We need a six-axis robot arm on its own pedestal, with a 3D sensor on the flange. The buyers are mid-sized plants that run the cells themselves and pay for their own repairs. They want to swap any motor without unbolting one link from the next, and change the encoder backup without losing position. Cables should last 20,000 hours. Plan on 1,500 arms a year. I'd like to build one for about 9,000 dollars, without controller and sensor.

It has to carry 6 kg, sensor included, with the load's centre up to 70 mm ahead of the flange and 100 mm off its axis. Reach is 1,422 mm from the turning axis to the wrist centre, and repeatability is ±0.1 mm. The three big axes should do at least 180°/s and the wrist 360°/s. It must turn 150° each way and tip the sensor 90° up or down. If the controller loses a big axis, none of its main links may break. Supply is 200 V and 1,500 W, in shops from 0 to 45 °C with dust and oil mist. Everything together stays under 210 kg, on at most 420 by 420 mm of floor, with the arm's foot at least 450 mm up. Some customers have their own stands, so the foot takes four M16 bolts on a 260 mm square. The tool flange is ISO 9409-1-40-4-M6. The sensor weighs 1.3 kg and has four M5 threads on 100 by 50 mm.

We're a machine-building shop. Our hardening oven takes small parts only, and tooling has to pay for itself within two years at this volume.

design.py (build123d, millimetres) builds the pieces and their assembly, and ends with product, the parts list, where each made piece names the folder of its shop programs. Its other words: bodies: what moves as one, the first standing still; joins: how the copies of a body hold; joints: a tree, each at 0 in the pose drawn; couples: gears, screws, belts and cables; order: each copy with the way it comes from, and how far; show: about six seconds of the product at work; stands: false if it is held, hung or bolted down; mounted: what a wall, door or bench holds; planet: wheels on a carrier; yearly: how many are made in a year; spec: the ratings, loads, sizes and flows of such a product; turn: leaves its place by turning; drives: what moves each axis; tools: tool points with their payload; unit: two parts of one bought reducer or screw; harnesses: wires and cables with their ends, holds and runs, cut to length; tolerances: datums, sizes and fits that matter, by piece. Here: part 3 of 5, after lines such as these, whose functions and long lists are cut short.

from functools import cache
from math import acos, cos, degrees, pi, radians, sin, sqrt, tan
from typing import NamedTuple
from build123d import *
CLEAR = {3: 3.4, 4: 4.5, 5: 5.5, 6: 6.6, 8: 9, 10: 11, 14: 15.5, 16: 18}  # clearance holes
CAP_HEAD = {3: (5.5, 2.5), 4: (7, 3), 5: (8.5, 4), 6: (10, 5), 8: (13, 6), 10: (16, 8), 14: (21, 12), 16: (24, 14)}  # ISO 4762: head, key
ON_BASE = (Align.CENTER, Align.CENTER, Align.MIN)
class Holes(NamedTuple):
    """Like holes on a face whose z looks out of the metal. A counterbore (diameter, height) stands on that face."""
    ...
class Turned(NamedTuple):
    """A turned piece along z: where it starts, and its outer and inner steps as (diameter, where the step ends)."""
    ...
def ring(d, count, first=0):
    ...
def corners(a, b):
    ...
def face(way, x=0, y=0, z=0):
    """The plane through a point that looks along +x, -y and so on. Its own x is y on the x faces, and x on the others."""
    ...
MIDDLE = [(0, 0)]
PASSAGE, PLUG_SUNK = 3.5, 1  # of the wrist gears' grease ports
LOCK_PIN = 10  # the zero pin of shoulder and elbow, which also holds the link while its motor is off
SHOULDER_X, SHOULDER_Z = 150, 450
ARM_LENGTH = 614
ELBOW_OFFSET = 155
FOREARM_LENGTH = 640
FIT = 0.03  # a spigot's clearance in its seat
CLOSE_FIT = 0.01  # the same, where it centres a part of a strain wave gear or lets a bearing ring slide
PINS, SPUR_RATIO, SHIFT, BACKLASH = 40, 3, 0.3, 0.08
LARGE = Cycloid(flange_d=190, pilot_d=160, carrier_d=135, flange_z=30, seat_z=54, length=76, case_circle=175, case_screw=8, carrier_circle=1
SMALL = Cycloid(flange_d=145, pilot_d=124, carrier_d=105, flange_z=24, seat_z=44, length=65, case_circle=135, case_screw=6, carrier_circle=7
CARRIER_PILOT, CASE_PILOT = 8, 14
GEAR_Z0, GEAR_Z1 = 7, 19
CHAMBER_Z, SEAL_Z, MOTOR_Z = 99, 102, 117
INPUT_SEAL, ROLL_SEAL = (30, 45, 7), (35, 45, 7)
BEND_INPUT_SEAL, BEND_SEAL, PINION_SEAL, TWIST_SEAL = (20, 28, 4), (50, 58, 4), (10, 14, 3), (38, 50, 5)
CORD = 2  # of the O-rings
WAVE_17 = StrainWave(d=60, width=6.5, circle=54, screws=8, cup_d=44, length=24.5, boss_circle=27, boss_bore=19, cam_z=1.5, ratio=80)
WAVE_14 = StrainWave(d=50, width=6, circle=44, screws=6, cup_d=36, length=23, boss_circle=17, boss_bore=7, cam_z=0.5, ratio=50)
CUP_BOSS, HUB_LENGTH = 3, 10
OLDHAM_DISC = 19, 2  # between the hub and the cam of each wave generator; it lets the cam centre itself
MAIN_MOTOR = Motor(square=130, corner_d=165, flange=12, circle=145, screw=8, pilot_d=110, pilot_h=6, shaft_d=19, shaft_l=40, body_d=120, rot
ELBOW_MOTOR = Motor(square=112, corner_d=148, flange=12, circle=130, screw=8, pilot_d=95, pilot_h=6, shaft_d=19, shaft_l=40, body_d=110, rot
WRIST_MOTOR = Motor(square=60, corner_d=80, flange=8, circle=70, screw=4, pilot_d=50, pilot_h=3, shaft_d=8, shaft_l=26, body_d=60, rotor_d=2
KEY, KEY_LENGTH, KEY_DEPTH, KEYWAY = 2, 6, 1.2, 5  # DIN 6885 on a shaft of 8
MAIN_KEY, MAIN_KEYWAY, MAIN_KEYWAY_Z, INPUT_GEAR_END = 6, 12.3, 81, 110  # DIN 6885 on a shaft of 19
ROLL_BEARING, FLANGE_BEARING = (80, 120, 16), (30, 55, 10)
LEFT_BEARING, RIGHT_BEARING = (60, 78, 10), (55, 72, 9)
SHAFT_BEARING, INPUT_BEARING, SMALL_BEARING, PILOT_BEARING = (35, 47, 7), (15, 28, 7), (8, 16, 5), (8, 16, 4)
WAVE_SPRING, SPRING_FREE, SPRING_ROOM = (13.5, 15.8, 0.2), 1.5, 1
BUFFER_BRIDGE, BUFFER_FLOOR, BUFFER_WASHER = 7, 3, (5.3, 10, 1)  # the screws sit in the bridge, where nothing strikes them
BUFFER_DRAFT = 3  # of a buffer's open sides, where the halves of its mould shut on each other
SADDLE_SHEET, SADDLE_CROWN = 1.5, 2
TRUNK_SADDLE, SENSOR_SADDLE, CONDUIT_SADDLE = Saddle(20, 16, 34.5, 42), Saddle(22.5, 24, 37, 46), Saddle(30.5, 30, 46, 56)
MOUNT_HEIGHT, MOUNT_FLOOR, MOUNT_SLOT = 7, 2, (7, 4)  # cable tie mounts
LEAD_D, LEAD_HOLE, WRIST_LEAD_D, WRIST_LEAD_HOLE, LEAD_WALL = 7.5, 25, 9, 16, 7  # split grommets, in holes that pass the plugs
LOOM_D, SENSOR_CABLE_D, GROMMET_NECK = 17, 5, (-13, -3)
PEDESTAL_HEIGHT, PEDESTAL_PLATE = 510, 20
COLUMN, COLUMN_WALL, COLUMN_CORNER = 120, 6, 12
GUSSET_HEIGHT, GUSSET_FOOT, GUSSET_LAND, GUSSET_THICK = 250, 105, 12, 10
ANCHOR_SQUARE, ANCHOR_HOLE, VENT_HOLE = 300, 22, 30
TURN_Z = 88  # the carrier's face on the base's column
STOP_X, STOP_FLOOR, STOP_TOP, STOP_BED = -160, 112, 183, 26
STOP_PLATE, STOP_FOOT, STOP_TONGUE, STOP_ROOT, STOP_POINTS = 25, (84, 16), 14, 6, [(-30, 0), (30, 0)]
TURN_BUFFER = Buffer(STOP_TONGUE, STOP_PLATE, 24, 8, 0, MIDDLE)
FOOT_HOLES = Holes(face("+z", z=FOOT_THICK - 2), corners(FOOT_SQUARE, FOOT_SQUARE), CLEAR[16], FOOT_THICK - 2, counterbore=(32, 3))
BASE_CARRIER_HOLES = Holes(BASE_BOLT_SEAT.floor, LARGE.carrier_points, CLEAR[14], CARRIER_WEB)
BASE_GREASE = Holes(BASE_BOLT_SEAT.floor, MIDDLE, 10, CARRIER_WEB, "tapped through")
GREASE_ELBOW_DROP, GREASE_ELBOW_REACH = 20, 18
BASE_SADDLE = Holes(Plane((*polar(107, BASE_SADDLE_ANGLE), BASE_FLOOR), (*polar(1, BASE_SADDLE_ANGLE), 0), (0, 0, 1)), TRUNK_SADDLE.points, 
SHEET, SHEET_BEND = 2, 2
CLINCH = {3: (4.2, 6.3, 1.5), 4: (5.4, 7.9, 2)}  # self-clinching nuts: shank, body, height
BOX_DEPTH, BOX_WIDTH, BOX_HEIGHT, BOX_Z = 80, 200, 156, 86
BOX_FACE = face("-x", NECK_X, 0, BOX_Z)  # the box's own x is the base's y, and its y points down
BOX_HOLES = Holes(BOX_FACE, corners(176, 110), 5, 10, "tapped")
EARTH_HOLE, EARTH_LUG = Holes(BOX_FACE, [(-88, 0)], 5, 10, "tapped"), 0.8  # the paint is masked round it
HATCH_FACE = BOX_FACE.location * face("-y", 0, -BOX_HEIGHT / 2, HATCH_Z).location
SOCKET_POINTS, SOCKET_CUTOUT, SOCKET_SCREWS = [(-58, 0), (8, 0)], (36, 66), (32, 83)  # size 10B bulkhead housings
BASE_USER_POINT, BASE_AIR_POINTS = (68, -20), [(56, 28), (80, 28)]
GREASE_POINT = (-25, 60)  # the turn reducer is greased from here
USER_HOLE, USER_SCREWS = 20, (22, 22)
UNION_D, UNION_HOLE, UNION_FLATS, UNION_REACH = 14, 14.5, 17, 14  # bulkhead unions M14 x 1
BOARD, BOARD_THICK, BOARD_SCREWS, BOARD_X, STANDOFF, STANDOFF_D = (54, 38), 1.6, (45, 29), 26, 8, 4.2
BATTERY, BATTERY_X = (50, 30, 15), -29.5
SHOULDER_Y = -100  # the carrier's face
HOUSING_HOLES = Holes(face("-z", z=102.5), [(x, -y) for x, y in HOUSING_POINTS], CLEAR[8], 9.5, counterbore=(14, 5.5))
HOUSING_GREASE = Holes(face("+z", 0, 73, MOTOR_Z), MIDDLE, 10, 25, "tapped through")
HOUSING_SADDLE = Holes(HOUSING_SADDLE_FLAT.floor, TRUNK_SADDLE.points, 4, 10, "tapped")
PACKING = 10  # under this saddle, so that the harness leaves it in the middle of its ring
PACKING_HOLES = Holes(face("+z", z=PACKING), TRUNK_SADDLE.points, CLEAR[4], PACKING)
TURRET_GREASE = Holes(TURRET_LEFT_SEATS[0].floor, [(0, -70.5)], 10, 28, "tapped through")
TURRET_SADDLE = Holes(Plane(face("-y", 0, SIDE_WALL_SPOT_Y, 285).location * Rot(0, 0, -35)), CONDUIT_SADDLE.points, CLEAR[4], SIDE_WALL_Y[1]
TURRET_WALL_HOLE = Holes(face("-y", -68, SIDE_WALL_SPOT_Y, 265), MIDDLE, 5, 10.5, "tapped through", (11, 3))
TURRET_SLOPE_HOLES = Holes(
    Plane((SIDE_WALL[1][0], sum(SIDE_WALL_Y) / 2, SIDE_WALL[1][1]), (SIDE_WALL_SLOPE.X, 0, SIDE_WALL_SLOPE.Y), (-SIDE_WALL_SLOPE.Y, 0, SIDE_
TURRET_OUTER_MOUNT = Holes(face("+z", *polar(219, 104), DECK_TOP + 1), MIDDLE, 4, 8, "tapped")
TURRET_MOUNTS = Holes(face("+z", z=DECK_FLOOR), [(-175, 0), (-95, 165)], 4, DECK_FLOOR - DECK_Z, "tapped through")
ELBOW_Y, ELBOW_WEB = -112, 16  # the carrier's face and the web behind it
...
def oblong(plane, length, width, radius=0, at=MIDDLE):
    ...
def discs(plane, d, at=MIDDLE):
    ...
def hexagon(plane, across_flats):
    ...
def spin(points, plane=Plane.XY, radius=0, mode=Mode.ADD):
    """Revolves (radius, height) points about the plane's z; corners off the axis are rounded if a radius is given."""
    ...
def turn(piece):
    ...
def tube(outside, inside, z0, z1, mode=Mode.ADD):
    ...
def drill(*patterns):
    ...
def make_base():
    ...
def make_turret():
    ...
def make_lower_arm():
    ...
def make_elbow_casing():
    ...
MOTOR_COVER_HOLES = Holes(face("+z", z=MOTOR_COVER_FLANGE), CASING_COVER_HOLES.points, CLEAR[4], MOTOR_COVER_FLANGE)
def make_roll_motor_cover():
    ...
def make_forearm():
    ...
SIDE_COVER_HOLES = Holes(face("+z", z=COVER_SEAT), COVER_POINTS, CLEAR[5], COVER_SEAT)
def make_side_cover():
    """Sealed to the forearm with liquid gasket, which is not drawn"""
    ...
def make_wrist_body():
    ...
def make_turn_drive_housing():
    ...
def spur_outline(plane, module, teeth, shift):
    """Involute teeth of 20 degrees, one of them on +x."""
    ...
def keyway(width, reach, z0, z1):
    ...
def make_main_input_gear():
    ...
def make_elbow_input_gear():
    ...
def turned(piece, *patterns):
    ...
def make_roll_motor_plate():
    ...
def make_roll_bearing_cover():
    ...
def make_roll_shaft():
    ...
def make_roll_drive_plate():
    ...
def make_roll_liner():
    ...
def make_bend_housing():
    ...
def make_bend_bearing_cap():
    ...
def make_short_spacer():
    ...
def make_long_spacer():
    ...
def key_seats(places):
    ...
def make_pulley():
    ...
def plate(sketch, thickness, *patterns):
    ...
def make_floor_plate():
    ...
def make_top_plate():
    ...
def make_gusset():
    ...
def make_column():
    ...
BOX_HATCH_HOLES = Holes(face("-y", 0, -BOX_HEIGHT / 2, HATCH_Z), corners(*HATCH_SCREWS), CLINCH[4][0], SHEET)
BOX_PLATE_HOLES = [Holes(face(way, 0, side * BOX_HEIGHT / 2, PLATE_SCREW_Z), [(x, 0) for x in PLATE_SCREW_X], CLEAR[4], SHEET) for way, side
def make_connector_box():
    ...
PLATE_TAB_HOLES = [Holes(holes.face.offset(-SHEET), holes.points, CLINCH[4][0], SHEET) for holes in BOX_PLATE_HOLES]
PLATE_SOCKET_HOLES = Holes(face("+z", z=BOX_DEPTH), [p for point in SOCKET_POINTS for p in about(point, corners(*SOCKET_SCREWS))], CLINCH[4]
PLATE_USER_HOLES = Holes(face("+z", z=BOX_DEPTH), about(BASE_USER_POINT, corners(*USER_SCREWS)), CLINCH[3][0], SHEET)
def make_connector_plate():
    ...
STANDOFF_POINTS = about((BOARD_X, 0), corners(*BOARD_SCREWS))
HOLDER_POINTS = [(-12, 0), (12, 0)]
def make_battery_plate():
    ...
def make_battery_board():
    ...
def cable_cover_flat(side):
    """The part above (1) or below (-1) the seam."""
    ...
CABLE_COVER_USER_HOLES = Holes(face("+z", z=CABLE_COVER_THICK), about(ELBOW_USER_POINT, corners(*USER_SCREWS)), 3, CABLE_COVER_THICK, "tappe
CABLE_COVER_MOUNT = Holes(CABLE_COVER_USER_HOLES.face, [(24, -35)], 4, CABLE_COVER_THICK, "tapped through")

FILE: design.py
def make_cable_cover():
    return plate(cable_cover_flat(1), CABLE_COVER_THICK, CABLE_COVER_USER_HOLES)


def make_lower_cable_cover():
    return plate(cable_cover_flat(-1), CABLE_COVER_THICK, CABLE_COVER_MOUNT)


def bearing_retainer_flat():
    with BuildSketch() as sketch:
        Circle(40.5)
        with Locations(*FOREARM_RETAINER_HOLES.points):
            Circle(6)
        fillet(sketch.vertices(), 4)
        Circle(34, mode=Mode.SUBTRACT)
        with Locations(*FOREARM_RETAINER_HOLES.points):
            Circle(CLEAR[4] / 2, mode=Mode.SUBTRACT)
    return sketch.sketch


def make_bearing_retainer():
    return plate(bearing_retainer_flat(), SHEET)


def pulley_rim_flat():
    with BuildSketch() as sketch:
        Circle(RIM_D / 2)
        Circle(1.6, mode=Mode.SUBTRACT)
    return sketch.sketch


def make_pulley_rim():
    return plate(pulley_rim_flat(), RIM_THICK)


def clamp_ring_flat(seat, holes):
    with BuildSketch() as sketch:
        Circle((seat.d - 1) / 2)
        Circle(2 * Vector(holes.points[0]).length - seat.d / 2 - 3, mode=Mode.SUBTRACT)
        with Locations(*holes.points):
            Circle(holes.d / 2, mode=Mode.SUBTRACT)
    return sketch.sketch


def make_shoulder_clamp_ring():
    return plate(clamp_ring_flat(ARM_OUTER_SEATS[0], ARM_LOWER_HOLES), CLAMP_RING)


def make_elbow_clamp_ring():
    return plate(clamp_ring_flat(ARM_OUTER_SEATS[1], ARM_UPPER_HOLES), CLAMP_RING)


STOP_FOOT_HOLES = Holes(face("+y", 0, STOP_FOOT[1], STOP_PLATE / 2), STOP_POINTS, CLEAR[10], STOP_FOOT[1])
STOP_BUFFER_HOLE = Holes(face("+y", 0, STOP_TOP - STOP_FLOOR, STOP_PLATE / 2), TURN_BUFFER.points, 5, 10, "tapped")


def turn_stop_flat():
    with BuildSketch() as sketch:
        Rectangle(*STOP_FOOT, align=(Align.CENTER, Align.MIN))
        Rectangle(STOP_TONGUE, STOP_TOP - STOP_FLOOR, align=(Align.CENTER, Align.MIN))
        fillet(sketch.vertices().group_by(Axis.Y)[1].sort_by(Axis.X)[1:3], STOP_ROOT)
    return sketch.sketch


def make_turn_stop():
    return plate(turn_stop_flat(), STOP_PLATE, STOP_FOOT_HOLES, STOP_BUFFER_HOLE)


def saddle_hole(saddle):
    """The conduit's saddles take clinch nuts, and are screwed from outside."""
    return CLINCH[4][0] if saddle is CONDUIT_SADDLE else CLEAR[4]


def bent_saddle(saddle):
    t, inner, end = SADDLE_SHEET, saddle.bore / 2, saddle.length / 2
    arch = inner - SADDLE_CROWN / 2
    half = [(inner, saddle.bore), (inner, 0), (end, 0), (end, t), (inner + t, t), (inner + t, saddle.bore + t)]
    with BuildPart() as part:
        with BuildSketch(Plane.XZ) as section:
            Polygon(*half, *[(-x, z) for x, z in half[::-1]], align=None)
            for z, radius in ((0, 2 * t), (t, t), (saddle.bore, arch), (saddle.bore + t, arch + t)):
                fillet([v for v in section.vertices() if abs(v.Y - z) < 0.01 and abs(v.X) < end - 1], radius)
        extrude(amount=saddle.width / 2, both=True)
        extrude(discs(Plane.XY, saddle_hole(saddle), saddle.points), t, mode=Mode.SUBTRACT)
    return part.part


def make_trunk_saddle():
    return bent_saddle(TRUNK_SADDLE)


def make_saddle_packing():
    with BuildPart() as part:
        extrude(oblong(Plane.XY, TRUNK_SADDLE.length, TRUNK_SADDLE.width), PACKING)
        drill(PACKING_HOLES)
    return part.part


def make_conduit_saddle():
    return bent_saddle(CONDUIT_SADDLE)


def make_sensor_saddle():
    return bent_saddle(SENSOR_SADDLE)


def make_link_bracket():
    (foot, length, height), t = LINK_BRACKET, SADDLE_SHEET
    with BuildPart() as part:
        with BuildSketch(Plane.XZ) as section:
            Polygon((-foot, 0), (0, 0), (0, height), (-t, height), (-t, t), (-foot, t), align=None)
            for inset, radius in ((0, 2 * t), (t, t)):
                fillet(section.vertices().sort_by_distance((-inset, inset, 0))[0], radius)
        extrude(amount=length / 2, both=True)
        extrude(discs(Plane.XY, CLINCH[4][0], LINK_POINTS), t, mode=Mode.SUBTRACT)
        for y, wide in LINK_CUTOUTS:
            extrude(oblong(face("+x", 0, y, LINK_PLUG_Z), wide, LINK_CUTOUT_HEIGHT), -t, mode=Mode.SUBTRACT)
    return part.part



def buffer_block(buffer):
    half, top = buffer.width / 2, buffer.width / 2 - (buffer.depth + BUFFER_BRIDGE) * tan(radians(BUFFER_DRAFT))
    with BuildPart() as part:
        extrude(outline(Plane.YZ, [(-half, -buffer.depth), (half, -buffer.depth), (top, BUFFER_BRIDGE), (-top, BUFFER_BRIDGE)]), buffer.span / 2 + buffer.leg, both=True)
    return part.part


def buffer_gap(buffer):
    """The room of the lug between the legs."""
    tip, foot = (buffer.span / 2 - (LUG_Y - LUG_ROOT - depth) * tan(radians(buffer.lean)) for depth in (0, buffer.depth))
    with BuildPart() as part:
        extrude(outline(Plane.XZ, [(-foot, -buffer.depth), (foot, -buffer.depth), (tip, 0), (-tip, 0)]), buffer.width, both=True)
        add(buffer_block(buffer), mode=Mode.INTERSECT)
    return part.part


def moulded_buffer(buffer, *patterns):
    with BuildPart() as part:
        add(buffer_block(buffer))
        fillet(part.edges().filter_by_position(Axis.Z, 1 - buffer.depth, BUFFER_BRIDGE + 1), 2)
        add(buffer_gap(buffer), mode=Mode.SUBTRACT)
        drill(Holes(face("+z", z=BUFFER_FLOOR), buffer.points, CLEAR[5], BUFFER_FLOOR, counterbore=(BUFFER_WASHER[1] + 1, BUFFER_BRIDGE)), *patterns)
    return part.part


def make_turn_buffer():
    return moulded_buffer(TURN_BUFFER)


def make_shoulder_buffer():
    pin = ARM_BUFFER_HOLES[0].face.to_local_coords(ARM_ZEROS[0].face.origin)
    return moulded_buffer(SHOULDER_BUFFER, Holes(face("+z", pin.X, pin.Y, BUFFER_BRIDGE), MIDDLE, LOCK_PIN + 2, BUFFER_BRIDGE))  # lets the zero pin through


def make_elbow_buffer():
    return moulded_buffer(ELBOW_BUFFER)


# ---------------------------------------------------------------- bought: reducers, motors, gears, belts, bearings

def ring_groove(d, z):
    tube(d + 1, d - 1.5 * CORD, z - 1.4, z + 1.4, Mode.SUBTRACT)


def case_holes(reducer):
    return Holes(face("-z", z=reducer.flange_z), reducer.case_points, CLEAR[reducer.case_screw], reducer.seat_z - reducer.flange_z)


def carrier_holes(reducer):
    return Holes(face("-z"), reducer.carrier_points, reducer.carrier_screw, 1.6 * reducer.carrier_screw, "tapped")


@cache
def reducer_case(reducer):
    """The pins and the rims of the two discs are drawn as one ring with the case"""
    end, pilot, race = reducer.seat_z + CASE_PILOT, reducer.pilot_d - FIT, reducer.carrier_d - 13.95
    with BuildPart() as part:
        turn(Turned(10, [(pilot, reducer.flange_z), (reducer.flange_d, reducer.seat_z), (pilot, end)],
                    [(reducer.carrier_d + 0.1, 22), (race, reducer.flange_z + 2), (reducer.waist_d + 3, reducer.seat_z), (race, end)]))
        ring_groove(reducer.pilot_d, reducer.seat_z + CASE_PILOT / 2)
        drill(case_holes(reducer))
    return part.part


@cache
def reducer_carrier(reducer):
    d, cranks = reducer.carrier_d, ring(2 * reducer.crank_x, 2)
    with BuildPart() as part:
        turn(Turned(0, [(d - FIT, 21.95), (d - 14, reducer.flange_z + 1.8), (reducer.waist_d, reducer.seat_z + 0.2), (d - 14, reducer.seat_z + CASE_PILOT + 0.05), (d - 10, reducer.length)],
                    [(32, reducer.length)]))
        ring_groove(d, CARRIER_PILOT / 2)
        extrude(discs(Plane.XY, reducer.module * (SPUR_RATIO * reducer.pinion_teeth + 2) + 0.4, cranks), GEAR_Z1 + 0.05, mode=Mode.SUBTRACT)
        extrude(discs(Plane.XY, reducer.crank_x / 2 + 0.05, cranks), reducer.length, mode=Mode.SUBTRACT)
        extrude(discs(Plane.XY.offset(reducer.flange_z - 0.05), reducer.crank_x / 2 + 6, cranks), reducer.seat_z - reducer.flange_z + 0.1, mode=Mode.SUBTRACT)
        drill(carrier_holes(reducer))
    return part.part


@cache
def reducer_crank(reducer):
    """A spur gear on a crankshaft, whose two eccentrics drive the discs."""
    width = (reducer.seat_z - reducer.flange_z) / 2
    with BuildPart() as part:
        extrude(spur_outline(Plane.XY.offset(GEAR_Z0 + 2), reducer.module, SPUR_RATIO * reducer.pinion_teeth, -SHIFT), GEAR_Z1 - GEAR_Z0 - 2, dir=(0, 0, 1))
        extrude(discs(Plane.XY.offset(GEAR_Z1), reducer.crank_x / 2), reducer.length - GEAR_Z1 - 3)
        for k, throw in enumerate((1.3, -1.3)):
            extrude(discs(face("+z", throw, 0, reducer.flange_z + k * width), reducer.crank_x / 2 + 3), width)
    return part.part


def spline_holes(wave, way):
    return Holes(face(way, z=wave.width * (way == "+z")), wave.spline_points, CLEAR[3], wave.width)


def cup_holes(wave):
    return Holes(face("-z", z=wave.length - CUP_BOSS), wave.boss_points, CLEAR[4], CUP_BOSS)


@cache
def circular_spline(wave):
    return turned(Turned(0, [(wave.d - CLOSE_FIT, wave.width)], [(wave.cup_d + 0.2, wave.width)], 0.3), spline_holes(wave, "+z"))


@cache
def flexspline(wave):
    return turned(Turned(0.3, [(wave.cup_d, wave.length)], [(wave.cup_d - 1.2, wave.length - CUP_BOSS), (wave.boss_bore, wave.length)], 0.2), cup_holes(wave))


@cache
def wave_generator(wave):
    """Cam, bearing, Oldham disc and hub are drawn as one"""
    end = wave.cam_z + HUB_LENGTH
    with BuildPart() as part:
        turn(Turned(wave.cam_z, [(wave.cup_d - 1.3, wave.width), (OLDHAM_DISC[0], wave.width + OLDHAM_DISC[1]), (16, end)], [(SHAFT_D, end)], 0.3))
        keyway(KEY, KEYWAY, 0, end)
    return part.part


def motor_holes(motor):
    if motor is WRIST_MOTOR:
        return Holes(face("-z"), motor.points, motor.screw, motor.flange + 1, "tapped")
    return Holes(face("+z", z=motor.flange), motor.points, CLEAR[motor.screw], motor.flange)


def motor_sockets(motor):
    """The mouths of the power and of the encoder socket."""
    if motor is WRIST_MOTOR:
        return [face("+x", x, y, motor.length - 1.5) for x, y in ((22, 25), (-8, 34.5))]  # on the encoder's rim, level with the forearm's cheek
    return [face("+x", motor.body_d / 2 + 14, 0, motor.stator_z - 20), face("+x", motor.encoder_d / 2 + 12, 0, motor.length - 18)]


def motor_section(motor, z, less=0):
    if motor is WRIST_MOTOR:
        return oblong(Plane.XY.offset(z), motor.square - less, motor.square - less, 6)
    return discs(Plane.XY.offset(z), motor.body_d - less)


def round_socket(mouth, d, length):
    extrude(discs(mouth, d), -length)
    extrude(discs(mouth, d - 3), -2, mode=Mode.SUBTRACT)

@cache
def motor_stator(motor):
    with BuildPart() as part:
        extrude(oblong(Plane.XY, motor.square, motor.square) & discs(Plane.XY, motor.corner_d), motor.flange)
        extrude(motor_section(motor, motor.flange), motor.stator_z - motor.flange)
        turn(Turned(-motor.pilot_h, [(motor.pilot_d - FIT, 1)]))
        if motor is not WRIST_MOTOR:
            with BuildSketch(Plane.XY.offset(motor.flange + 8)):  # cooling ribs
                with PolarLocations(motor.body_d / 2, 27, 24, 324):
                    Rectangle(12, 7)
            extrude(amount=motor.stator_z - motor.flange - 14, mode=Mode.SUBTRACT)
            power = motor_sockets(motor)[0]
            extrude(oblong(power.offset(-11), 32, 32, 3), -10)
            round_socket(power, 20, 12)
        tube(motor.rotor_d + 1, 0, motor.flange + 4, motor.stator_z - 6, Mode.SUBTRACT)
        tube(motor.shaft_d + 3.05, 0, -motor.pilot_h, motor.stator_z, Mode.SUBTRACT)
        drill(motor_holes(motor))
    return part.part


@cache
def motor_brake(motor):
    with BuildPart() as part:
        extrude(motor_section(motor, motor.stator_z, 1), motor.brake_z - motor.stator_z)
        chamfer(part.edges().group_by(Axis.Z)[-1], 2 if motor is WRIST_MOTOR else 16)
        tube(motor.rotor_d + 9, 0, motor.stator_z + 5.8, motor.stator_z + 10.2, Mode.SUBTRACT)
        tube(motor.shaft_d + 4, 0, motor.stator_z, motor.brake_z, Mode.SUBTRACT)
    return part.part


@cache
def motor_encoder(motor):
    with BuildPart() as part:
        extrude(discs(Plane.XY.offset(motor.brake_z), motor.encoder_d), motor.length - motor.brake_z)
        fillet(part.edges().group_by(Axis.Z)[-1], 5)
        if motor is WRIST_MOTOR:
            for mouth, size in zip(motor_sockets(motor), ((10.1, 7.1), (10.2, 4.4))):
                extrude(oblong(mouth, 19, 10, at=[(-3.5, 0)]), -10)
                extrude(oblong(mouth, *size), -6.5, mode=Mode.SUBTRACT)
        else:
            round_socket(motor_sockets(motor)[1], 15, 15)
        tube(motor.encoder_d - 8, 0, motor.brake_z, motor.length - 6, Mode.SUBTRACT)
    return part.part


def rotor_thread(motor):
    return Holes(face("-z", z=-motor.shaft_l), MIDDLE, *((3, 7) if motor is WRIST_MOTOR else (5, 12)), "tapped")


@cache
def motor_rotor(motor):
    """Keyed shaft, magnets, brake disc and encoder disc."""
    small, journal = motor is WRIST_MOTOR, motor.shaft_d + 3
    shoulder = MOTOR_Y - PULLEY_Y if small else -5
    key, length, middle = (KEY, KEY_LENGTH, shoulder - HUB_LENGTH / 2) if small else (MAIN_KEY, 22, -20)
    with BuildPart() as part:
        turn(Turned(-motor.shaft_l, [
            (motor.shaft_d, shoulder), (journal, motor.flange + 4.05), (motor.rotor_d, motor.stator_z - 6.05), (journal, motor.stator_z + 6),
            (motor.rotor_d + 8, motor.stator_z + 10), (journal, motor.brake_z + 6), (motor.encoder_d - 20, motor.brake_z + 8)], edge=0.3))
        extrude(oblong(face("+x", 0, 0, middle), key, length, key), motor.shaft_d / 2 + 0.4 * key)
        drill(rotor_thread(motor))
    return part.part


@cache
def mitre_gear():
    """z counts from the cones' apex."""
    pitch = MITRE_MODULE * MITRE_TEETH / 2
    cone = pitch * sqrt(2)
    dedendum = 1.25 * MITRE_MODULE / sqrt(2)
    flank = [(-1.5, 0.95), (-0.7, 0.9), (0, 0.72), (0.5, 0.53), (1, 0.28)]  # height above the pitch cone, half thickness
    ends = []
    for size in (1, 1 - MITRE_FACE / cone):
        plane = Plane((pitch * size, 0, pitch * size), (1, 0, -1), (1, 0, 1))
        with BuildSketch(plane) as tooth:
            with BuildLine():
                sides = [Spline([(u * size * MITRE_MODULE, side * v * size * MITRE_MODULE) for u, v in flank]) for side in (-1, 1)]
                Line(sides[0] @ 0, sides[1] @ 0)
                Line(sides[0] @ 1, sides[1] @ 1)
            make_face()
        ends.append(tooth.sketch)
    with BuildPart() as part:
        heel = (pitch - dedendum, pitch + dedendum)
        spin([(SHAFT_D / 2, MITRE_TOE), (MITRE_TOE * heel[0] / heel[1], MITRE_TOE), heel, (heel[0], 13), (8, 13), (8, MITRE_BACK), (SHAFT_D / 2, MITRE_BACK)])
        one = loft(ends, mode=Mode.PRIVATE)
        with PolarLocations(0, MITRE_TEETH):
            add(one)
        keyway(KEY, KEYWAY, 0, MITRE_BACK)
    return part.part


def toothed_belt(span):
    """The teeth are drawn on the straight runs only"""
    with BuildPart() as part:
        with BuildSketch():
            with Locations((-span / 2, 0)):
                SlotCenterToCenter(span, PULLEY_D + 2 * BELT_BACK)
                SlotCenterToCenter(span, PULLEY_D, mode=Mode.SUBTRACT)
                with GridLocations(BELT_PITCH, PULLEY_D - 1.2, int((span - 16) / BELT_PITCH), 2):
                    Rectangle(2.6, 2.2)
        extrude(amount=BELT_WIDTH)
    return part.part


def ring_split(bearing):
    return round(bearing[0] + 0.325 * (bearing[1] - bearing[0]), 1)


@cache
def inner_ring(bearing):
    return turned(Turned(0, [(ring_split(bearing), bearing[2])], [(bearing[0], bearing[2])], 0.2))


@cache
def outer_ring(bearing):
    """With its rolling elements and seals, which lie behind the rings' faces."""
    bore, outside, width = bearing
    land = outside - 0.3 * (outside - bore)
    return turned(Turned(0, [(outside, width)], [(land, 0.3), (ring_split(bearing) + 0.06, width - 0.3), (land, width)], 0.2))


@cache
def lip_seal(size):
    bore, outside, width = size
    case, lip = min(1.5, 0.15 * (outside - bore)), min(2, 0.2 * (outside - bore))
    with BuildPart() as part:
        spin([(bore / 2 + 0.3 * lip, 0), (outside / 2 + 0.1, 0), (outside / 2 + 0.1, width), (outside / 2 - case, width), (outside / 2 - case, case),
              (bore / 2 + lip, case), (bore / 2 + lip, width - lip / 2), (bore / 2 - 0.1, width - lip / 2), (bore / 2 - 0.1, width - lip)])
    return part.part


@cache
def wave_spring():
    """Four waves, at their free height about z = 0."""
    bore, outside, strip = WAVE_SPRING
    step, rise = (bore + outside) / 16, (SPRING_FREE - strip) / 2
    with BuildPart() as part:
        with BuildSketch(Plane.XZ):
            with BuildLine():
                sides = [Spline([(k * step, rise * cos(k * pi / 2) + side * strip / 2) for k in range(-8, 9)]) for side in (-1, 1)]
                Line(sides[0] @ 0, sides[1] @ 0)
                Line(sides[0] @ 1, sides[1] @ 1)
            make_face()
        extrude(amount=outside, both=True)
        tube(outside, bore, -SPRING_FREE, SPRING_FREE, Mode.INTERSECT)
    return part.part


@cache
def o_ring(pilot_d):
    with BuildPart() as part:
        Torus(pilot_d / 2 - CORD / 4, CORD / 2)
    return part.part


# ---------------------------------------------------------------- bought: fasteners and fittings

def shank(d, length):
    return [(0, -length), (d / 2 - 0.4, -length), (d / 2, 0.4 - length), (d / 2, 0)]


def key_socket(top, across_flats, depth):
    extrude(hexagon(Plane.XY.offset(top), across_flats), -depth, mode=Mode.SUBTRACT)


@cache
def cap_screw(d, length):
    head, key = CAP_HEAD[d]
    with BuildPart() as part:
        spin(shank(d, length) + [(head / 2, 0), (head / 2, 0.9 * d), (head / 2 - 0.1 * d, d), (0, d)])
        key_socket(d, key, 0.55 * d)
    return part.part


@cache
def button_screw(d, length):
    with BuildPart() as part:
        spin(shank(d, length) + [(0.95 * d, 0), (0.95 * d, 0.1 * d), (0.86 * d, 0.23 * d), (0.66 * d, 0.42 * d), (0.4 * d, 0.55 * d), (0, 0.55 * d)])
        key_socket(0.55 * d, (d + 1) / 2, 0.35 * d)
    return part.part


@cache
def screw_plug(d):
    with BuildPart() as part:
        spin(shank(d, d) + [(0, 0)])
        key_socket(0, d / 2, 0.4 * d)
    return part.part


@cache
def anchor_bolt():
    """Drawn down to the floor only"""
    with BuildPart() as part:
        spin(shank(20, PEDESTAL_PLATE) + [(18.5, 0), (18.5, 3), (10, 3), (10, 32), (0, 32)])
        extrude(hexagon(Plane.XY.offset(3), 30), 18)
    return part.part


@cache
def nut(d, across_flats, height):
    with BuildPart() as part:
        extrude(hexagon(Plane.XY, across_flats), height)
        r, edge = across_flats / 2, height / 10
        spin([(d / 2, 0), (r, 0), (1.16 * r, edge), (1.16 * r, height - edge), (r, height), (d / 2, height)], mode=Mode.INTERSECT)
    return part.part


@cache
def clinch_nut(d):
    neck, body, height = CLINCH[d]
    return turned(Turned(-0.9, [(neck, 0), (body, height)], [(d, height)], 0))


@cache
def washer(bore, outside, thickness):
    with BuildPart() as part:
        tube(outside, bore, 0, thickness)
    return part.part


@cache
def parallel_key():
    with BuildPart() as part:
        extrude(oblong(key_seats([0])[0].floor, KEY, KEY_LENGTH, KEY), KEY)
    return part.part


@cache
def dowel(d, length):
    return turned(Turned(0, [(d, length)], edge=d / 10))


def grease_nipple():
    with BuildPart() as part:
        spin(shank(6, 6) + [(3, 4), (2.3, 7), (3.25, 9), (3.25, 10), (2, 12), (0, 12)])
        extrude(hexagon(Plane.XY, 7), 3.5)
    return part.part


@cache
def tie_mount():
    with BuildPart() as part:
        extrude(oblong(Plane.XY, 20, 12, 2), MOUNT_HEIGHT)
        extrude(oblong(face("-y", z=MOUNT_SLOT[1]), 4, 2, at=ring(2 * MOUNT_SLOT[0], 2)), 6, both=True, mode=Mode.SUBTRACT)
        drill(Holes(face("+z", z=MOUNT_FLOOR), MIDDLE, CLEAR[4], MOUNT_FLOOR, counterbore=(8.2, MOUNT_HEIGHT)))
    return part.part


def split_grommet(bore, hole):
    half = [(bore / 2, 0), (bore / 2 + 1.5, 2), (hole / 2, 2), (hole / 2 + 1.3, 0), (hole / 2, 0)]
    with BuildPart() as part:
        spin([(r, -z) for r, z in half] + [(r, LEAD_WALL + z) for r, z in half[::-1]])
    return part.part


def conduit_grommet():
    """It grips the bare bundle, and the sleeve ends in its mouth."""
    grip, mouth, hole, t, (back, floor) = LOOM_D / 2, CONDUIT_D / 2, CONDUIT_HOLE / 2, CABLE_COVER_THICK, GROMMET_NECK
    with BuildPart() as part:
        spin([(grip, back), (grip + 3, back), (hole + 1.5, floor - 2), (hole + 1.5, 0), (hole, 0), (hole, t), (hole + 2, t),
              (mouth + 3, t + 5), (mouth + 1, t + 5), (mouth, t + 3), (mouth, floor), (grip, floor)])
    return part.part


@cache
def split_bush(saddle, bore):
    return turned(Turned(0, [(saddle.bore, saddle.width / 2)], [(bore, saddle.width / 2)], 1))


@cache
def bulkhead_housing():
    with BuildPart() as part:
        extrude(oblong(Plane.XY, 43, 93, 5), 4)
        extrude(oblong(Plane.XY, 43, 73, 5), 28)
        extrude(oblong(Plane.XY, 34, 64, 2), 28, mode=Mode.SUBTRACT)
        extrude(outline(face("+z", z=14), [(-5, 36), (-5, 39), (30, 39), (30, -39), (-5, -39), (-5, -36), (27, -36), (27, 36)]), 10)  # locking lever
        drill(Holes(face("+z", z=4), corners(*SOCKET_SCREWS), CLEAR[4], 4, counterbore=(8, 30)))
    return part.part


def contact_insert(male):
    """The power insert has pins, so that the live lead ends in sockets. Guide pins and bushes code each insert to its own lead."""
    guides = [(side * (13.5 if male else -13.5), side * 28.5) for side in (-1, 1)]
    top = face("+z", z=24)
    with BuildPart() as part:
        extrude(oblong(top, 34, 64, 2), -30)
        with BuildSketch(top):
            if male:
                RectangleRounded(31, 46, 2)
            with GridLocations(5, 6, 6, 7):
                Circle(0.8 if male else 1.2, mode=Mode.SUBTRACT if male else Mode.ADD)
        extrude(amount=-8, mode=Mode.SUBTRACT)
        extrude(discs(top, 4, guides), 8)
        extrude(discs(top, 4.2, [(-x, y) for x, y in guides]), -10, mode=Mode.SUBTRACT)
    return part.part


@cache
def user_socket():
    with BuildPart() as part:
        extrude(oblong(Plane.XY, 30, 30, 4), 2)
        turn(Turned(-8, [(USER_HOLE - 0.5, 0), (22, 18)], [(0, 6), (18, 18)]))
        drill(Holes(face("+z", z=2), corners(*USER_SCREWS), CLEAR[3], 2))
    return part.part


@cache
def socket_cap():
    with BuildPart() as part:
        spin([(11, 6), (17, 6), (17, 22), (13, 27), (0, 27), (0, 18), (11, 18)])
    return part.part


@cache
def air_union():
    with BuildPart() as part:
        tube(UNION_D, 0, -UNION_REACH, 12)
        extrude(hexagon(Plane.XY, UNION_FLATS), 5)
        tube(4, 0, -UNION_REACH, 12, Mode.SUBTRACT)
    return part.part


def grease_inlet():
    return air_union() + Pos(0, 0, 12) * grease_nipple()


GREASE_ELBOW_MOUTH = face("-x", -GREASE_ELBOW_REACH, 0, GREASE_ELBOW_DROP)


def grease_elbow():
    with BuildPart() as part:
        spin(shank(10, 10) + [(6.5, 0), (6.5, GREASE_ELBOW_DROP + 7), (0, GREASE_ELBOW_DROP + 7)])
        extrude(hexagon(Plane.XY, 14), 6)
        extrude(discs(GREASE_ELBOW_MOUTH, 11), -GREASE_ELBOW_REACH)
        extrude(discs(GREASE_ELBOW_MOUTH, 4), -GREASE_ELBOW_REACH, mode=Mode.SUBTRACT)
        tube(5, 0, -10, GREASE_ELBOW_DROP + 3, Mode.SUBTRACT)
    return part.part


def holder_holes():
    return Holes(face("-z"), HOLDER_POINTS, 3, 6.5, "tapped through")


def battery_holder():
    """Its side walls hook over the pack's round edges, and its end walls stop the pack lengthwise."""
    with BuildPart() as part:
        Box(36, BATTERY[1] + 4, 4.6 + BATTERY[2], align=ON_BASE)
        Box(BATTERY[0] + 4, BATTERY[1] + 4, 13, align=ON_BASE)
        extrude(oblong(Plane.XY.offset(7), *BATTERY[:2]), BATTERY[2] / 2, mode=Mode.SUBTRACT)
        add(Pos(0, 0, 7) * battery(), mode=Mode.SUBTRACT)
        drill(holder_holes())
    return part.part


def battery():
    with BuildPart() as part:
        Box(*BATTERY, align=ON_BASE)
        fillet(part.edges().filter_by(Axis.X), 5)
    return part.part


def sensor_holes():
    return Holes(Plane.XY, BRACKET_SENSOR_HOLES.points, 5, 8, "tapped")


SENSOR_SIDE = face("-y", -12, 3 - SENSOR[1] / 2, -45).location * Rot(0, 0, 90)  # the cable leaves backward, along its y
SENSOR_SOCKET = Plane(SENSOR_SIDE * face("+y", 0, -66, 12.5).location)  # an angled M12 socket
SENSOR_SIDE_HOLES = Holes(Plane(SENSOR_SIDE), SENSOR_SADDLE.points, 4, 10, "tapped")


def sensor():
    length, width, height = SENSOR
    with BuildPart() as part:
        extrude(oblong(Plane.XY, length, width - 6, 4), 14 - height)
        extrude(oblong(face("+z", length / 2 - 28), 60, width, 6), -height)  # camera head
        chamfer(part.edges().group_by(Axis.Z)[0], 5)
        extrude(discs(face("-z", length / 2 - 28, 0, -height), 36), -2, mode=Mode.SUBTRACT)
        extrude(oblong(face("-z", -36, 0, 14 - height), 44, 40, 5), -2, mode=Mode.SUBTRACT)  # projector window
        extrude(oblong(Plane(SENSOR_SIDE), 16, 14, 3, [(0, -77)]), 21)
        round_socket(SENSOR_SOCKET, 14, 6)
        drill(sensor_holes(), SENSOR_SIDE_HOLES)
    return part.part


# ---------------------------------------------------------------- where the pieces sit

ALONG_X, LEFT, RIGHT, FLIP = face("+x").location, face("+y").location, face("-y").location, Rot(180, 0, 0)

CARRIERS = [BASE * Pos(0, 0, TURN_Z), ARM * Pos(0, SHOULDER_Y, 0) * LEFT, ARM * Pos(0, ELBOW_Y, ARM_LENGTH) * LEFT]
CASES = [TURRET * Pos(0, 0, TURN_Z), TURRET * Pos(SHOULDER_X, SHOULDER_Y, SHOULDER_Z) * LEFT, ELBOW * Pos(0, ELBOW_Y, 0) * LEFT]
MOTORS = [case * Pos(0, 0, MOTOR_Z) * Rot(0, 0, sockets) for case, sockets in zip(CASES, (180, 180, 0))]
ROLL = ELBOW * Pos(0, 0, ELBOW_OFFSET) * ALONG_X
ROLL_OUTPUT = FOREARM * ALONG_X
LEFT_CHEEK, RIGHT_CHEEK = (FOREARM * Pos(FOREARM_LENGTH, 0, 0) * side for side in (LEFT, RIGHT))
PINION = WRIST * RIGHT
TWIST, TWIST_OUTPUT = WRIST * ALONG_X, TOOL * ALONG_X
TWIST_INPUT = TWIST * Rot(0, 0, 180 / MITRE_TEETH)
SMALL_MOTORS = [ROLL * Pos(0, 0, ROLL_MOTOR_X) * Rot(0, 180, 0), FOREARM * BEND_MOTOR_FACE.location, FOREARM * TWIST_MOTOR_FACE.location]
ROLL_WAVE, BEND_WAVE, TWIST_WAVE = Pos(0, 0, ROLL_SPLINE_X), Pos(0, 0, BEND_SPLINE_Y) * FLIP, Pos(0, 0, TWIST_SPLINE_X)
PULLEYS = [*(motor * FLIP * Pos(0, 0, PULLEY_Y - MOTOR_Y) for motor in SMALL_MOTORS[1:]), *(shaft * Pos(0, 0, PULLEY_Y) for shaft in (LEFT_CHEEK, PINION))]
CAM_ENDS = [ROLL * ROLL_WAVE * Pos(0, 0, WAVE_17.cam_z + HUB_LENGTH), TWIST_INPUT * TWIST_WAVE * Pos(0, 0, WAVE_14.cam_z + HUB_LENGTH)]
RIMS = [pulley * Pos(0, 0, HUB_LENGTH) for pulley in PULLEYS]
SMALL_BEARINGS = [shaft * Pos(0, 0, z) for shaft, housing in ((PINION, PINION_HOUSING), (TWIST_INPUT, GEAR_HOUSING)) for z in (housing.start, housing.end - SMALL_BEARING[2])]
SHIMS = [shaft * Pos(0, 0, z) for shaft, housing in ((PINION, PINION_HOUSING), (TWIST_INPUT, GEAR_HOUSING)) for z in (MITRE_BACK, housing.end)] + [LEFT_CHEEK * Pos(0, 0, BEND_CUP_Y - SHIM)]
KEYS = [shaft * Pos(0, 0, z) for shaft, keys in ((LEFT_CHEEK, BEND_KEYS), (PINION, PINION_KEYS), (TWIST_INPUT, TWIST_KEYS)) for z in keys]
SLOT_WASHERS = [motor * place for motor in SMALL_MOTORS[1:] for place in motor_holes(WRIST_MOTOR).places(FOREARM_HALF - MOTOR_Y)]
SPACER = Pos(0, 0, INNER_BEARING_Z + SMALL_BEARING[2])
SIDE_COVERS = [FOREARM * holes.face.location for holes in FOREARM_COVER_HOLES]
MOTOR_COVER = ELBOW * on_roll("-x", 0).location
CABLE_PLATE = ELBOW * CASING_SIDE_FACE.floor.location
LINK = ELBOW * LINK_SEAT.location
BOX = BASE * BOX_FACE.location
BATTERY_PLATE = BASE * HATCH_FACE
BOARD_PLACE = BATTERY_PLATE * Pos(BOARD_X, 0, SHEET - STANDOFF) * FLIP
HOLDER = BATTERY_PLATE * Pos(BATTERY_X, 0, 0) * FLIP
SOCKETS = [BOX * Pos(x, y, BOX_DEPTH) for x, y in SOCKET_POINTS]
USER_SOCKETS = [BOX * Pos(*BASE_USER_POINT, BOX_DEPTH), CABLE_PLATE * Pos(*ELBOW_USER_POINT, CABLE_COVER_THICK)]
UNIONS = [(BOX * Pos(x, y, BOX_DEPTH), SHEET) for x, y in BASE_AIR_POINTS] + [(CABLE_PLATE * Pos(x, y, CABLE_COVER_THICK), CABLE_COVER_THICK) for x, y in ELBOW_AIR_POINTS]
SENSOR_PLACE = TOOL * Pos(SENSOR_X, 0, -BRACKET_THICK / 2)


def at(frame, holes, lift=0):
    return [frame * place for place in holes.places(lift)]


TURN_STOP = BASE * face("+x", STOP_X - STOP_PLATE / 2, 0, STOP_FLOOR).location
BUFFER_SEATS = [(TURN_STOP, STOP_BUFFER_HOLE), *((ARM, holes) for holes in ARM_BUFFER_HOLES)]
BUFFERS = [frame * holes.face.location for frame, holes in BUFFER_SEATS]
BUFFER_WASHERS = [place for seat in BUFFER_SEATS for place in at(*seat, BUFFER_FLOOR)]
PACKING_PLACE = CASES[0] * HOUSING_SADDLE.face.location
SADDLE_SEATS = [(BASE, BASE_SADDLE), (PACKING_PLACE, PACKING_HOLES), (SENSOR_PLACE, SENSOR_SIDE_HOLES)]
SADDLES = [frame * holes.face.location for frame, holes in SADDLE_SEATS]
CONDUIT_SEATS = [(TURRET, TURRET_SADDLE), *((ARM, holes) for holes in ARM_SADDLES)]
CONDUIT_SADDLES = [frame * holes.from_behind().face.location for frame, holes in CONDUIT_SEATS]
LOOM_BUSHES = [place * Pos(0, 0, CONDUIT_SADDLE.bore / 2) * side for place, side in zip(CONDUIT_SADDLES, (LEFT, RIGHT, LEFT))]
SENSOR_BUSH = SADDLES[2] * Pos(0, 0, SENSOR_SADDLE.bore / 2) * RIGHT
CONDUIT_GROMMET = CABLE_PLATE * Pos(*CONDUIT_POINT)
TIE_MOUNTS = [place * Rot(0, 0, angle) for frame, holes, angles in [  # each lies along its cable
    (TURRET, TURRET_MOUNTS, [90, 30]), (ARM, ARM_OUTER_MOUNT, [103]), (ELBOW, CASING_MOUNT, [68]), (FOREARM, FOREARM_MOUNT, [50]), (TURRET, TURRET_OUTER_MOUNT, [115]),
    (CABLE_PLATE, CABLE_COVER_MOUNT, [26]), (FOREARM, FOREARM_OUTER_MOUNT, [-40])] for place, angle in zip(at(frame, holes), angles)]
GREASE_ELBOW, GREASE_INLET, EARTH = at(BASE, BASE_GREASE)[0], BOX * Pos(*GREASE_POINT, BOX_DEPTH), at(BASE, EARTH_HOLE, SHEET)[0]
GREASE_PLUGS = [*at(CASES[0], HOUSING_GREASE), *at(TURRET, TURRET_GREASE), *at(ARM, ARM_GREASE[0]), *at(ARM, ARM_GREASE[1]), *at(ELBOW, CASING_GREASE)]
INLET_PLUGS = [at(frame, holes, -PLUG_SUNK)[0] for frame, holes in ((ELBOW, ROLL_INLET[0]), (WRIST, BEND_INLET), (WRIST, MITRE_INLET[0]), (TWIST, TWIST_INLET))]
VENT_PLUGS = [at(frame, holes, -PLUG_SUNK)[0] for frame, holes in ((ELBOW, CASING_VENT), (ELBOW, ROLL_VENT[0]), (WRIST, MITRE_VENT[0]), (TWIST, TWIST_VENT))]
LEAD_GROMMET, WRIST_GROMMET = at(ELBOW, CASING_GROMMET, -LEAD_WALL)[0], at(ROLL_OUTPUT, DRIVE_PLATE_LEAD_HOLE.from_behind(), -LEAD_WALL)[0]

if __name__ == "__main__":
    gusset, main_input_gear, side_cover = make_gusset(), make_main_input_gear(), make_side_cover()
    pulley, pulley_rim, short_spacer = make_pulley(), make_pulley_rim(), make_short_spacer()
    trunk_saddle, conduit_saddle = make_trunk_saddle(), make_conduit_saddle()
    assembly = Compound(children=[
        Location() * make_floor_plate(),  # Floor plate-1
        Pos(0, 0, PEDESTAL_PLATE) * make_column(),  # Column-1
        *[Rot(0, 0, 90 * k) * face("-y", COLUMN / 2, GUSSET_THICK / 2, PEDESTAL_PLATE).location * gusset for k in range(4)],  # Gusset
        Pos(0, 0, PEDESTAL_HEIGHT - PEDESTAL_PLATE) * make_top_plate(),  # Top plate-1
        *[Pos(x, y, PEDESTAL_PLATE) * anchor_bolt() for x, y in corners(ANCHOR_SQUARE, ANCHOR_SQUARE)],  # Anchor bolt
        BASE * make_base(),  # Base-1
        *[place * washer(17, 30, 3) for lift in (0, -FOOT_HOLES.depth - PEDESTAL_PLATE - 3) for place in at(BASE, FOOT_HOLES, lift)],  # Foot washer
        *[place * cap_screw(16, 80) for place in at(BASE, FOOT_HOLES, 3)],  # Foot bolt
        *[place * FLIP * nut(16, 24, 14.8) for place in at(BASE, FOOT_HOLES, -FOOT_HOLES.depth - PEDESTAL_PLATE - 3)],  # Foot nut

        BOX * make_connector_box(),  # Connector box-1
        *[place * cap_screw(5, 10) for place in at(BASE, BOX_HOLES, SHEET)],  # Box screw
        EARTH * Pos(0, 0, EARTH_LUG) * washer(5.1, 9.2, 1),  # Earth washer-1
        EARTH * Pos(0, 0, EARTH_LUG + 1) * cap_screw(5, 12),  # Earth screw-1
        BOX * make_connector_plate(),  # Connector plate-1
        *[place * clinch_nut(4) for holes in (BOX_HATCH_HOLES, *PLATE_TAB_HOLES, PLATE_SOCKET_HOLES) for place in at(BOX, holes.from_behind())],  # Clinch nut
        *[place * clinch_nut(3) for place in at(BOX, PLATE_USER_HOLES.from_behind())],  # Small clinch nut
        BATTERY_PLATE * make_battery_plate(),  # Battery plate-1
        *[place * button_screw(4, 8) for place in at(BOX, BOX_PLATE_HOLES[0]) + at(BOX, BOX_PLATE_HOLES[1]) + at(BOX, BOX_HATCH_HOLES, SHEET)],  # Plate screw
        *[place * bulkhead_housing() for place in SOCKETS],  # Bulkhead housing
        SOCKETS[0] * contact_insert(male=True),  # Power insert-1
        SOCKETS[1] * contact_insert(male=False),  # Encoder insert-1
        *[place * cap_screw(4, 10) for place in at(BOX, PLATE_SOCKET_HOLES, 4)],  # Bulkhead screw
        *[place * user_socket() for place in USER_SOCKETS],  # User socket
        *[place * socket_cap() for place in USER_SOCKETS],  # Socket cap
        *[place * button_screw(3, 6) for place in at(BOX, PLATE_USER_HOLES, 2) + at(CABLE_PLATE, CABLE_COVER_USER_HOLES, 2)],  # Socket screw
        *[place * air_union() for place, wall in UNIONS],  # Air union
        GREASE_INLET * grease_inlet(),  # Grease inlet-1
        GREASE_ELBOW * grease_elbow(),  # Grease elbow-1
        *[place * Pos(0, 0, -wall - 4) * nut(UNION_D, UNION_FLATS, 4) for place, wall in [*UNIONS, (GREASE_INLET, SHEET)]],  # Union nut
        *[BATTERY_PLATE * Pos(x, y, SHEET) * FLIP * washer(3, STANDOFF_D, STANDOFF) for x, y in STANDOFF_POINTS],  # Standoff
        BOARD_PLACE * make_battery_board(),  # Battery board-1

        *[BOARD_PLACE * Pos(x, y, BOARD_THICK) * button_screw(3, 6) for x, y in corners(*BOARD_SCREWS)],  # Board screw
        HOLDER * battery_holder(),  # Battery clip-1
        *[place * button_screw(3, 8) for place in at(HOLDER, holder_holes(), SHEET)],  # Clip screw
        HOLDER * Pos(0, 0, 7) * battery(),  # Backup battery-1

        CASES[0] * make_turn_drive_housing(),  # Turn drive housing-1
        *[place * cap_screw(8, 25) for place in at(CASES[0], HOUSING_HOLES)],  # Drive housing screw
        TURRET * make_turret(),  # Turret-1
        ARM * make_lower_arm(),  # Lower arm-1
        *[place * reducer_case(LARGE) for place in CASES[:2]],  # Main reducer case
        *[place * reducer_carrier(LARGE) for place in CARRIERS[:2]],  # Main reducer carrier
        *[place * Pos(x, y) * Rot(0, 0, 180 / (SPUR_RATIO * LARGE.pinion_teeth)) * reducer_crank(LARGE) for place in CARRIERS[:2] for x, y in ring(2 * LARGE.crank_x, 2)],  # Main crank gear
        *[place * Pos(0, 0, LARGE.seat_z + CASE_PILOT / 2) * o_ring(LARGE.pilot_d) for place in CASES[:2]],  # Main case O-ring
        *[place * Pos(0, 0, CARRIER_PILOT / 2) * o_ring(LARGE.carrier_d) for place in CARRIERS[:2]],  # Main carrier O-ring
        *[place * cap_screw(8, 40) for case in CASES[:2] for place in at(case, case_holes(LARGE))],  # Main case screw
        ARM * ARM_LOWER_HOLES.face.location * make_shoulder_clamp_ring(),  # Shoulder clamp ring-1
        *[place * cap_screw(14, 40) for place in at(BASE, BASE_CARRIER_HOLES)],  # Turn carrier screw
        *[place * cap_screw(14, 45) for place in at(ARM, ARM_LOWER_HOLES, CLAMP_RING)],  # Shoulder carrier screw
        *[place * motor_stator(MAIN_MOTOR) for place in MOTORS[:2]],  # Main motor stator
        *[place * motor_brake(MAIN_MOTOR) for place in MOTORS[:2]],  # Main motor brake
        *[place * motor_encoder(MAIN_MOTOR) for place in MOTORS[:2]],  # Main motor encoder
        *[place * Pos(0, 0, MOTOR_Z) * motor_rotor(MAIN_MOTOR) for place in CARRIERS[:2]],  # Main motor rotor
        *[place * main_input_gear for place in CARRIERS[:2]],  # Main input gear

        ELBOW * make_elbow_casing(),  # Elbow casing-1
        CASES[2] * reducer_case(SMALL),  # Elbow reducer case-1
        CARRIERS[2] * reducer_carrier(SMALL),  # Elbow reducer carrier-1
        *[CARRIERS[2] * Pos(x, y) * Rot(0, 0, 180 / (SPUR_RATIO * SMALL.pinion_teeth)) * reducer_crank(SMALL) for x, y in ring(2 * SMALL.crank_x, 2)],  # Elbow crank gear
        CASES[2] * Pos(0, 0, SMALL.seat_z + CASE_PILOT / 2) * o_ring(SMALL.pilot_d),  # Elbow case O-ring-1
        CARRIERS[2] * Pos(0, 0, CARRIER_PILOT / 2) * o_ring(SMALL.carrier_d),  # Elbow carrier O-ring-1
        *[place * cap_screw(6, 30) for place in at(CASES[2], case_holes(SMALL))],  # Elbow case screw
        ARM * ARM_UPPER_HOLES.face.location * make_elbow_clamp_ring(),  # Elbow clamp ring-1
        *[place * cap_screw(10, 35) for place in at(ARM, ARM_UPPER_HOLES, CLAMP_RING)],  # Elbow carrier screw
        MOTORS[2] * motor_stator(ELBOW_MOTOR),  # Elbow motor stator-1
        MOTORS[2] * motor_brake(ELBOW_MOTOR),  # Elbow motor brake-1
        MOTORS[2] * motor_encoder(ELBOW_MOTOR),  # Elbow motor encoder-1
        CARRIERS[2] * Pos(0, 0, MOTOR_Z) * motor_rotor(ELBOW_MOTOR),  # Elbow motor rotor-1
        CARRIERS[2] * make_elbow_input_gear(),  # Elbow input gear-1
        *[place * Pos(0, 0, GEAR_Z0) * FLIP * cap_screw(5, 80) for place in CARRIERS],  # Input gear screw
        *[place * Pos(0, 0, SEAL_Z + INPUT_SEAL[2]) * FLIP * lip_seal(INPUT_SEAL) for place in CASES],  # Input seal
        *[place * cap_screw(8, 25) for frame, motor in zip(MOTORS, (MAIN_MOTOR, MAIN_MOTOR, ELBOW_MOTOR)) for place in at(frame, motor_holes(motor))],  # Motor screw
        *[place * screw_plug(10) for place in GREASE_PLUGS],  # Grease plug
        TURN_STOP * make_turn_stop(),  # Turn stop-1
        *[place * cap_screw(10, 35) for place in at(TURN_STOP, STOP_FOOT_HOLES)],  # Turn stop screw
        BUFFERS[0] * make_turn_buffer(),  # Turn buffer-1
        BUFFERS[1] * make_shoulder_buffer(),  # Shoulder buffer-1
        BUFFERS[2] * make_elbow_buffer(),  # Elbow buffer-1
        *[place * washer(*BUFFER_WASHER) for place in BUFFER_WASHERS],  # Buffer washer
        *[place * Pos(0, 0, BUFFER_WASHER[2]) * button_screw(5, 12) for place in BUFFER_WASHERS],  # Buffer screw
        *[place * trunk_saddle for place in SADDLES[:2]],  # Trunk saddle
        SADDLES[2] * make_sensor_saddle(),  # Sensor saddle-1
        SENSOR_BUSH * split_bush(SENSOR_SADDLE, SENSOR_CABLE_D - 0.3),  # Sensor bush-1
        PACKING_PLACE * make_saddle_packing(),  # Saddle packing-1
        *[place * cap_screw(4, 10 + PACKING) for place in at(*SADDLE_SEATS[1], SADDLE_SHEET)],  # Packing screw
        *[place * cap_screw(4, 10) for seat in SADDLE_SEATS[::2] for place in at(*seat, SADDLE_SHEET)],  # Saddle screw
        *[place * conduit_saddle for place in CONDUIT_SADDLES],  # Conduit saddle
        *[place * split_bush(CONDUIT_SADDLE, LOOM_D) for place in LOOM_BUSHES],  # Loom bush
        *[place * Pos(x, y, SADDLE_SHEET) * clinch_nut(4) for place in CONDUIT_SADDLES for x, y in CONDUIT_SADDLE.points],  # Saddle nut
        *[place * cap_screw(4, 20) for seat in CONDUIT_SEATS for place in at(*seat)],  # Conduit saddle screw
        *[place * cap_screw(5, 10) for place in at(TURRET, TURRET_SLOPE_HOLES) + at(TURRET, TURRET_WALL_HOLE)],  # Deck screw
        *[place * tie_mount() for place in TIE_MOUNTS],  # Tie mount
        *[place * Pos(0, 0, MOUNT_FLOOR) * button_screw(4, 8) for place in TIE_MOUNTS],  # Mount screw
        LEAD_GROMMET * split_grommet(LEAD_D, LEAD_HOLE),  # Lead grommet-1
        WRIST_GROMMET * split_grommet(WRIST_LEAD_D, WRIST_LEAD_HOLE),  # Wrist grommet-1
        *[place * cap_screw(6, 16) for place in at(ELBOW, CASING_TOP_HOLES, 8)],  # Equipment screw
        LINK * make_link_bracket(),  # Link bracket-1
        *[LINK * Pos(x, y, SADDLE_SHEET) * clinch_nut(4) for x, y in LINK_POINTS],  # Link nut
        *[place * cap_screw(4, 16) for place in at(ELBOW, CASING_LINK_HOLES)],  # Link screw
        CABLE_PLATE * make_cable_cover(),  # Cable cover-1
        CABLE_PLATE * make_lower_cable_cover(),  # Lower cable cover-1
        *[place * cap_screw(4, 12) for place in at(ELBOW, CASING_SIDE_HOLES, CABLE_COVER_THICK)],  # Cable cover screw
        CONDUIT_GROMMET * conduit_grommet(),  # Conduit grommet-1

        *[place * motor_stator(WRIST_MOTOR) for place in SMALL_MOTORS],  # Wrist motor stator
        *[place * motor_brake(WRIST_MOTOR) for place in SMALL_MOTORS],  # Wrist motor brake
        *[place * motor_encoder(WRIST_MOTOR) for place in SMALL_MOTORS],  # Wrist motor encoder
        *[place * motor_rotor(WRIST_MOTOR) for place in SMALL_MOTORS],  # Wrist motor rotor
        *[place * circular_spline(WAVE_17) for place in (ROLL * ROLL_WAVE, LEFT_CHEEK * BEND_WAVE)],  # Circular spline
        *[place * flexspline(WAVE_17) for place in (ROLL_OUTPUT * ROLL_WAVE, WRIST * LEFT * BEND_WAVE)],  # Flexspline
        *[place * wave_generator(WAVE_17) for place in (ROLL * ROLL_WAVE * Rot(0, 0, 180), LEFT_CHEEK * BEND_WAVE)],  # Wave generator
        *[place * cap_screw(4, 10) for cup in (ROLL_OUTPUT * ROLL_WAVE, WRIST * LEFT * BEND_WAVE) for place in at(cup, cup_holes(WAVE_17))],  # Flexspline screw
        *[place * cap_screw(3, 12) for place in at(ROLL * ROLL_WAVE, spline_holes(WAVE_17, "-z"))],  # Roll spline screw
        ROLL * make_roll_motor_plate(),  # Roll motor plate-1
        *[place * button_screw(4, 10) for place in at(ROLL, ROLL_PLATE_MOTOR_HOLES)],  # Roll motor screw
        *[place * cap_screw(4, 16) for place in at(ROLL, ROLL_PLATE_HOLES)],  # Roll plate screw
        MOTOR_COVER * make_roll_motor_cover(),  # Roll motor cover-1
        *[place * cap_screw(4, 12) for place in at(MOTOR_COVER, MOTOR_COVER_HOLES)],  # Motor cover screw
        ROLL * Pos(0, 0, ROLL_SEAL_X) * FLIP * lip_seal(ROLL_SEAL),  # Roll seal-1
        ROLL * Pos(0, 0, SHAFT_BEARING_X) * FLIP * outer_ring(SHAFT_BEARING),  # Shaft bearing outer ring-1
        ROLL_OUTPUT * Pos(0, 0, SHAFT_BEARING_X) * FLIP * inner_ring(SHAFT_BEARING),  # Shaft bearing inner ring-1
        ROLL * Pos(0, 0, ROLL_BEARING_X) * outer_ring(ROLL_BEARING),  # Roll bearing outer ring-1
        ROLL_OUTPUT * Pos(0, 0, ROLL_BEARING_X) * inner_ring(ROLL_BEARING),  # Roll bearing inner ring-1
        ROLL * make_roll_bearing_cover(),  # Roll bearing cover-1
        *[place * cap_screw(5, 16) for place in at(ROLL, BEARING_COVER_HOLES)],  # Bearing cover screw
        at(ELBOW, CASING_NIPPLE)[0] * grease_nipple(),  # Grease nipple-1
        *[place * screw_plug(6) for place in INLET_PLUGS],  # Inlet plug
        *[place * screw_plug(5) for place in VENT_PLUGS],  # Vent plug
        ROLL_OUTPUT * make_roll_shaft(),  # Roll shaft-1
        ROLL_OUTPUT * Pos(0, 0, LINER_X) * make_roll_liner(),  # Roll liner-1
        ROLL_OUTPUT * make_roll_drive_plate(),  # Roll drive plate-1
        *[place * cap_screw(5, 20) for place in at(ROLL_OUTPUT, DRIVE_PLATE_HOLES) + at(ROLL_OUTPUT, DRIVE_PLATE_SHAFT_HOLES)],  # Drive plate screw
        *[place * dowel(*ROLL_DOWEL) for place in at(ROLL_OUTPUT, ROLL_SHAFT_DOWELS, -ROLL_DOWEL[1] / 2)],  # Roll dowel

        FOREARM * make_forearm(),  # Forearm-1
        *[place * side_cover for place in SIDE_COVERS],  # Side cover
        *[place * cap_screw(5, 12) for cover in SIDE_COVERS for place in at(cover, SIDE_COVER_HOLES)],  # Side cover screw
        *[place * washer(4.3, 9, 0.8) for place in SLOT_WASHERS],  # Slot washer
        *[place * Pos(0, 0, 0.8) * cap_screw(4, 20) for place in SLOT_WASHERS],  # Wrist motor screw
        *[place * pulley for place in PULLEYS],  # Pulley
        *[place * pulley_rim for place in RIMS],  # Pulley rim
        *[place * washer(3.2, 12, RIM_THICK) for place in CAM_ENDS],  # End washer
        *[place * Pos(0, 0, RIM_THICK) * button_screw(3, 8) for place in RIMS + CAM_ENDS],  # End screw
        LEFT_CHEEK * Pos(0, 0, BELT_Y) * toothed_belt(BEND_SPAN),  # Bend belt-1
        RIGHT_CHEEK * Pos(0, 0, BELT_Y) * toothed_belt(TWIST_SPAN),  # Twist belt-1
        *[place * parallel_key() for place in KEYS],  # Key
        *[place * outer_ring(SMALL_BEARING) for place in SMALL_BEARINGS],  # Small bearing outer ring
        *[place * inner_ring(SMALL_BEARING) for place in SMALL_BEARINGS],  # Small bearing inner ring
        *[place * Pos(0, 0, -SPRING_ROOM / 2) * wave_spring() for place in SMALL_BEARINGS[1::2]],  # Wave spring
        *[place * washer(SHAFT_D + 0.1, 11, SHIM) for place in SHIMS],  # Shim
        *[place * short_spacer for place in (LEFT_CHEEK * Pos(0, 0, BEND_CUP_Y), TWIST_INPUT * SPACER)],  # Short spacer
        PINION * SPACER * make_long_spacer(),  # Long spacer-1

        WRIST * make_wrist_body(),  # Wrist body-1
        LEFT_CHEEK * make_bend_housing(),  # Bend housing-1
        *[place * cap_screw(4, 12) for place in at(LEFT_CHEEK, BEND_HOUSING_HOLES)],  # Bend housing screw
        LEFT_CHEEK * Pos(0, 0, LEFT_BEARING_Y) * inner_ring(LEFT_BEARING),  # Left bearing inner ring-1
        WRIST * LEFT * Pos(0, 0, LEFT_BEARING_Y) * outer_ring(LEFT_BEARING),  # Left bearing outer ring-1
        LEFT_CHEEK * make_bend_bearing_cap(),  # Bend bearing cap-1
        *[place * cap_screw(3, 16) for place in at(LEFT_CHEEK, BEND_CAP_HOLES)],  # Bend spline screw
        LEFT_CHEEK * Pos(0, 0, INPUT_BEARING_Y) * outer_ring(INPUT_BEARING),  # Input bearing outer ring-1
        LEFT_CHEEK * Pos(0, 0, INPUT_BEARING_Y) * inner_ring(INPUT_BEARING),  # Input bearing inner ring-1
        LEFT_CHEEK * Pos(0, 0, BEND_BEARING_Y) * outer_ring(PILOT_BEARING),  # Pilot bearing outer ring-1
        LEFT_CHEEK * Pos(0, 0, BEND_BEARING_Y) * inner_ring(PILOT_BEARING),  # Pilot bearing inner ring-1
        LEFT_CHEEK * Pos(0, 0, INPUT_BEARING_Y) * FLIP * lip_seal(BEND_INPUT_SEAL),  # Bend input seal-1
        WRIST * LEFT * Pos(0, 0, BEND_SEAL_Y) * FLIP * lip_seal(BEND_SEAL),  # Bend seal-1
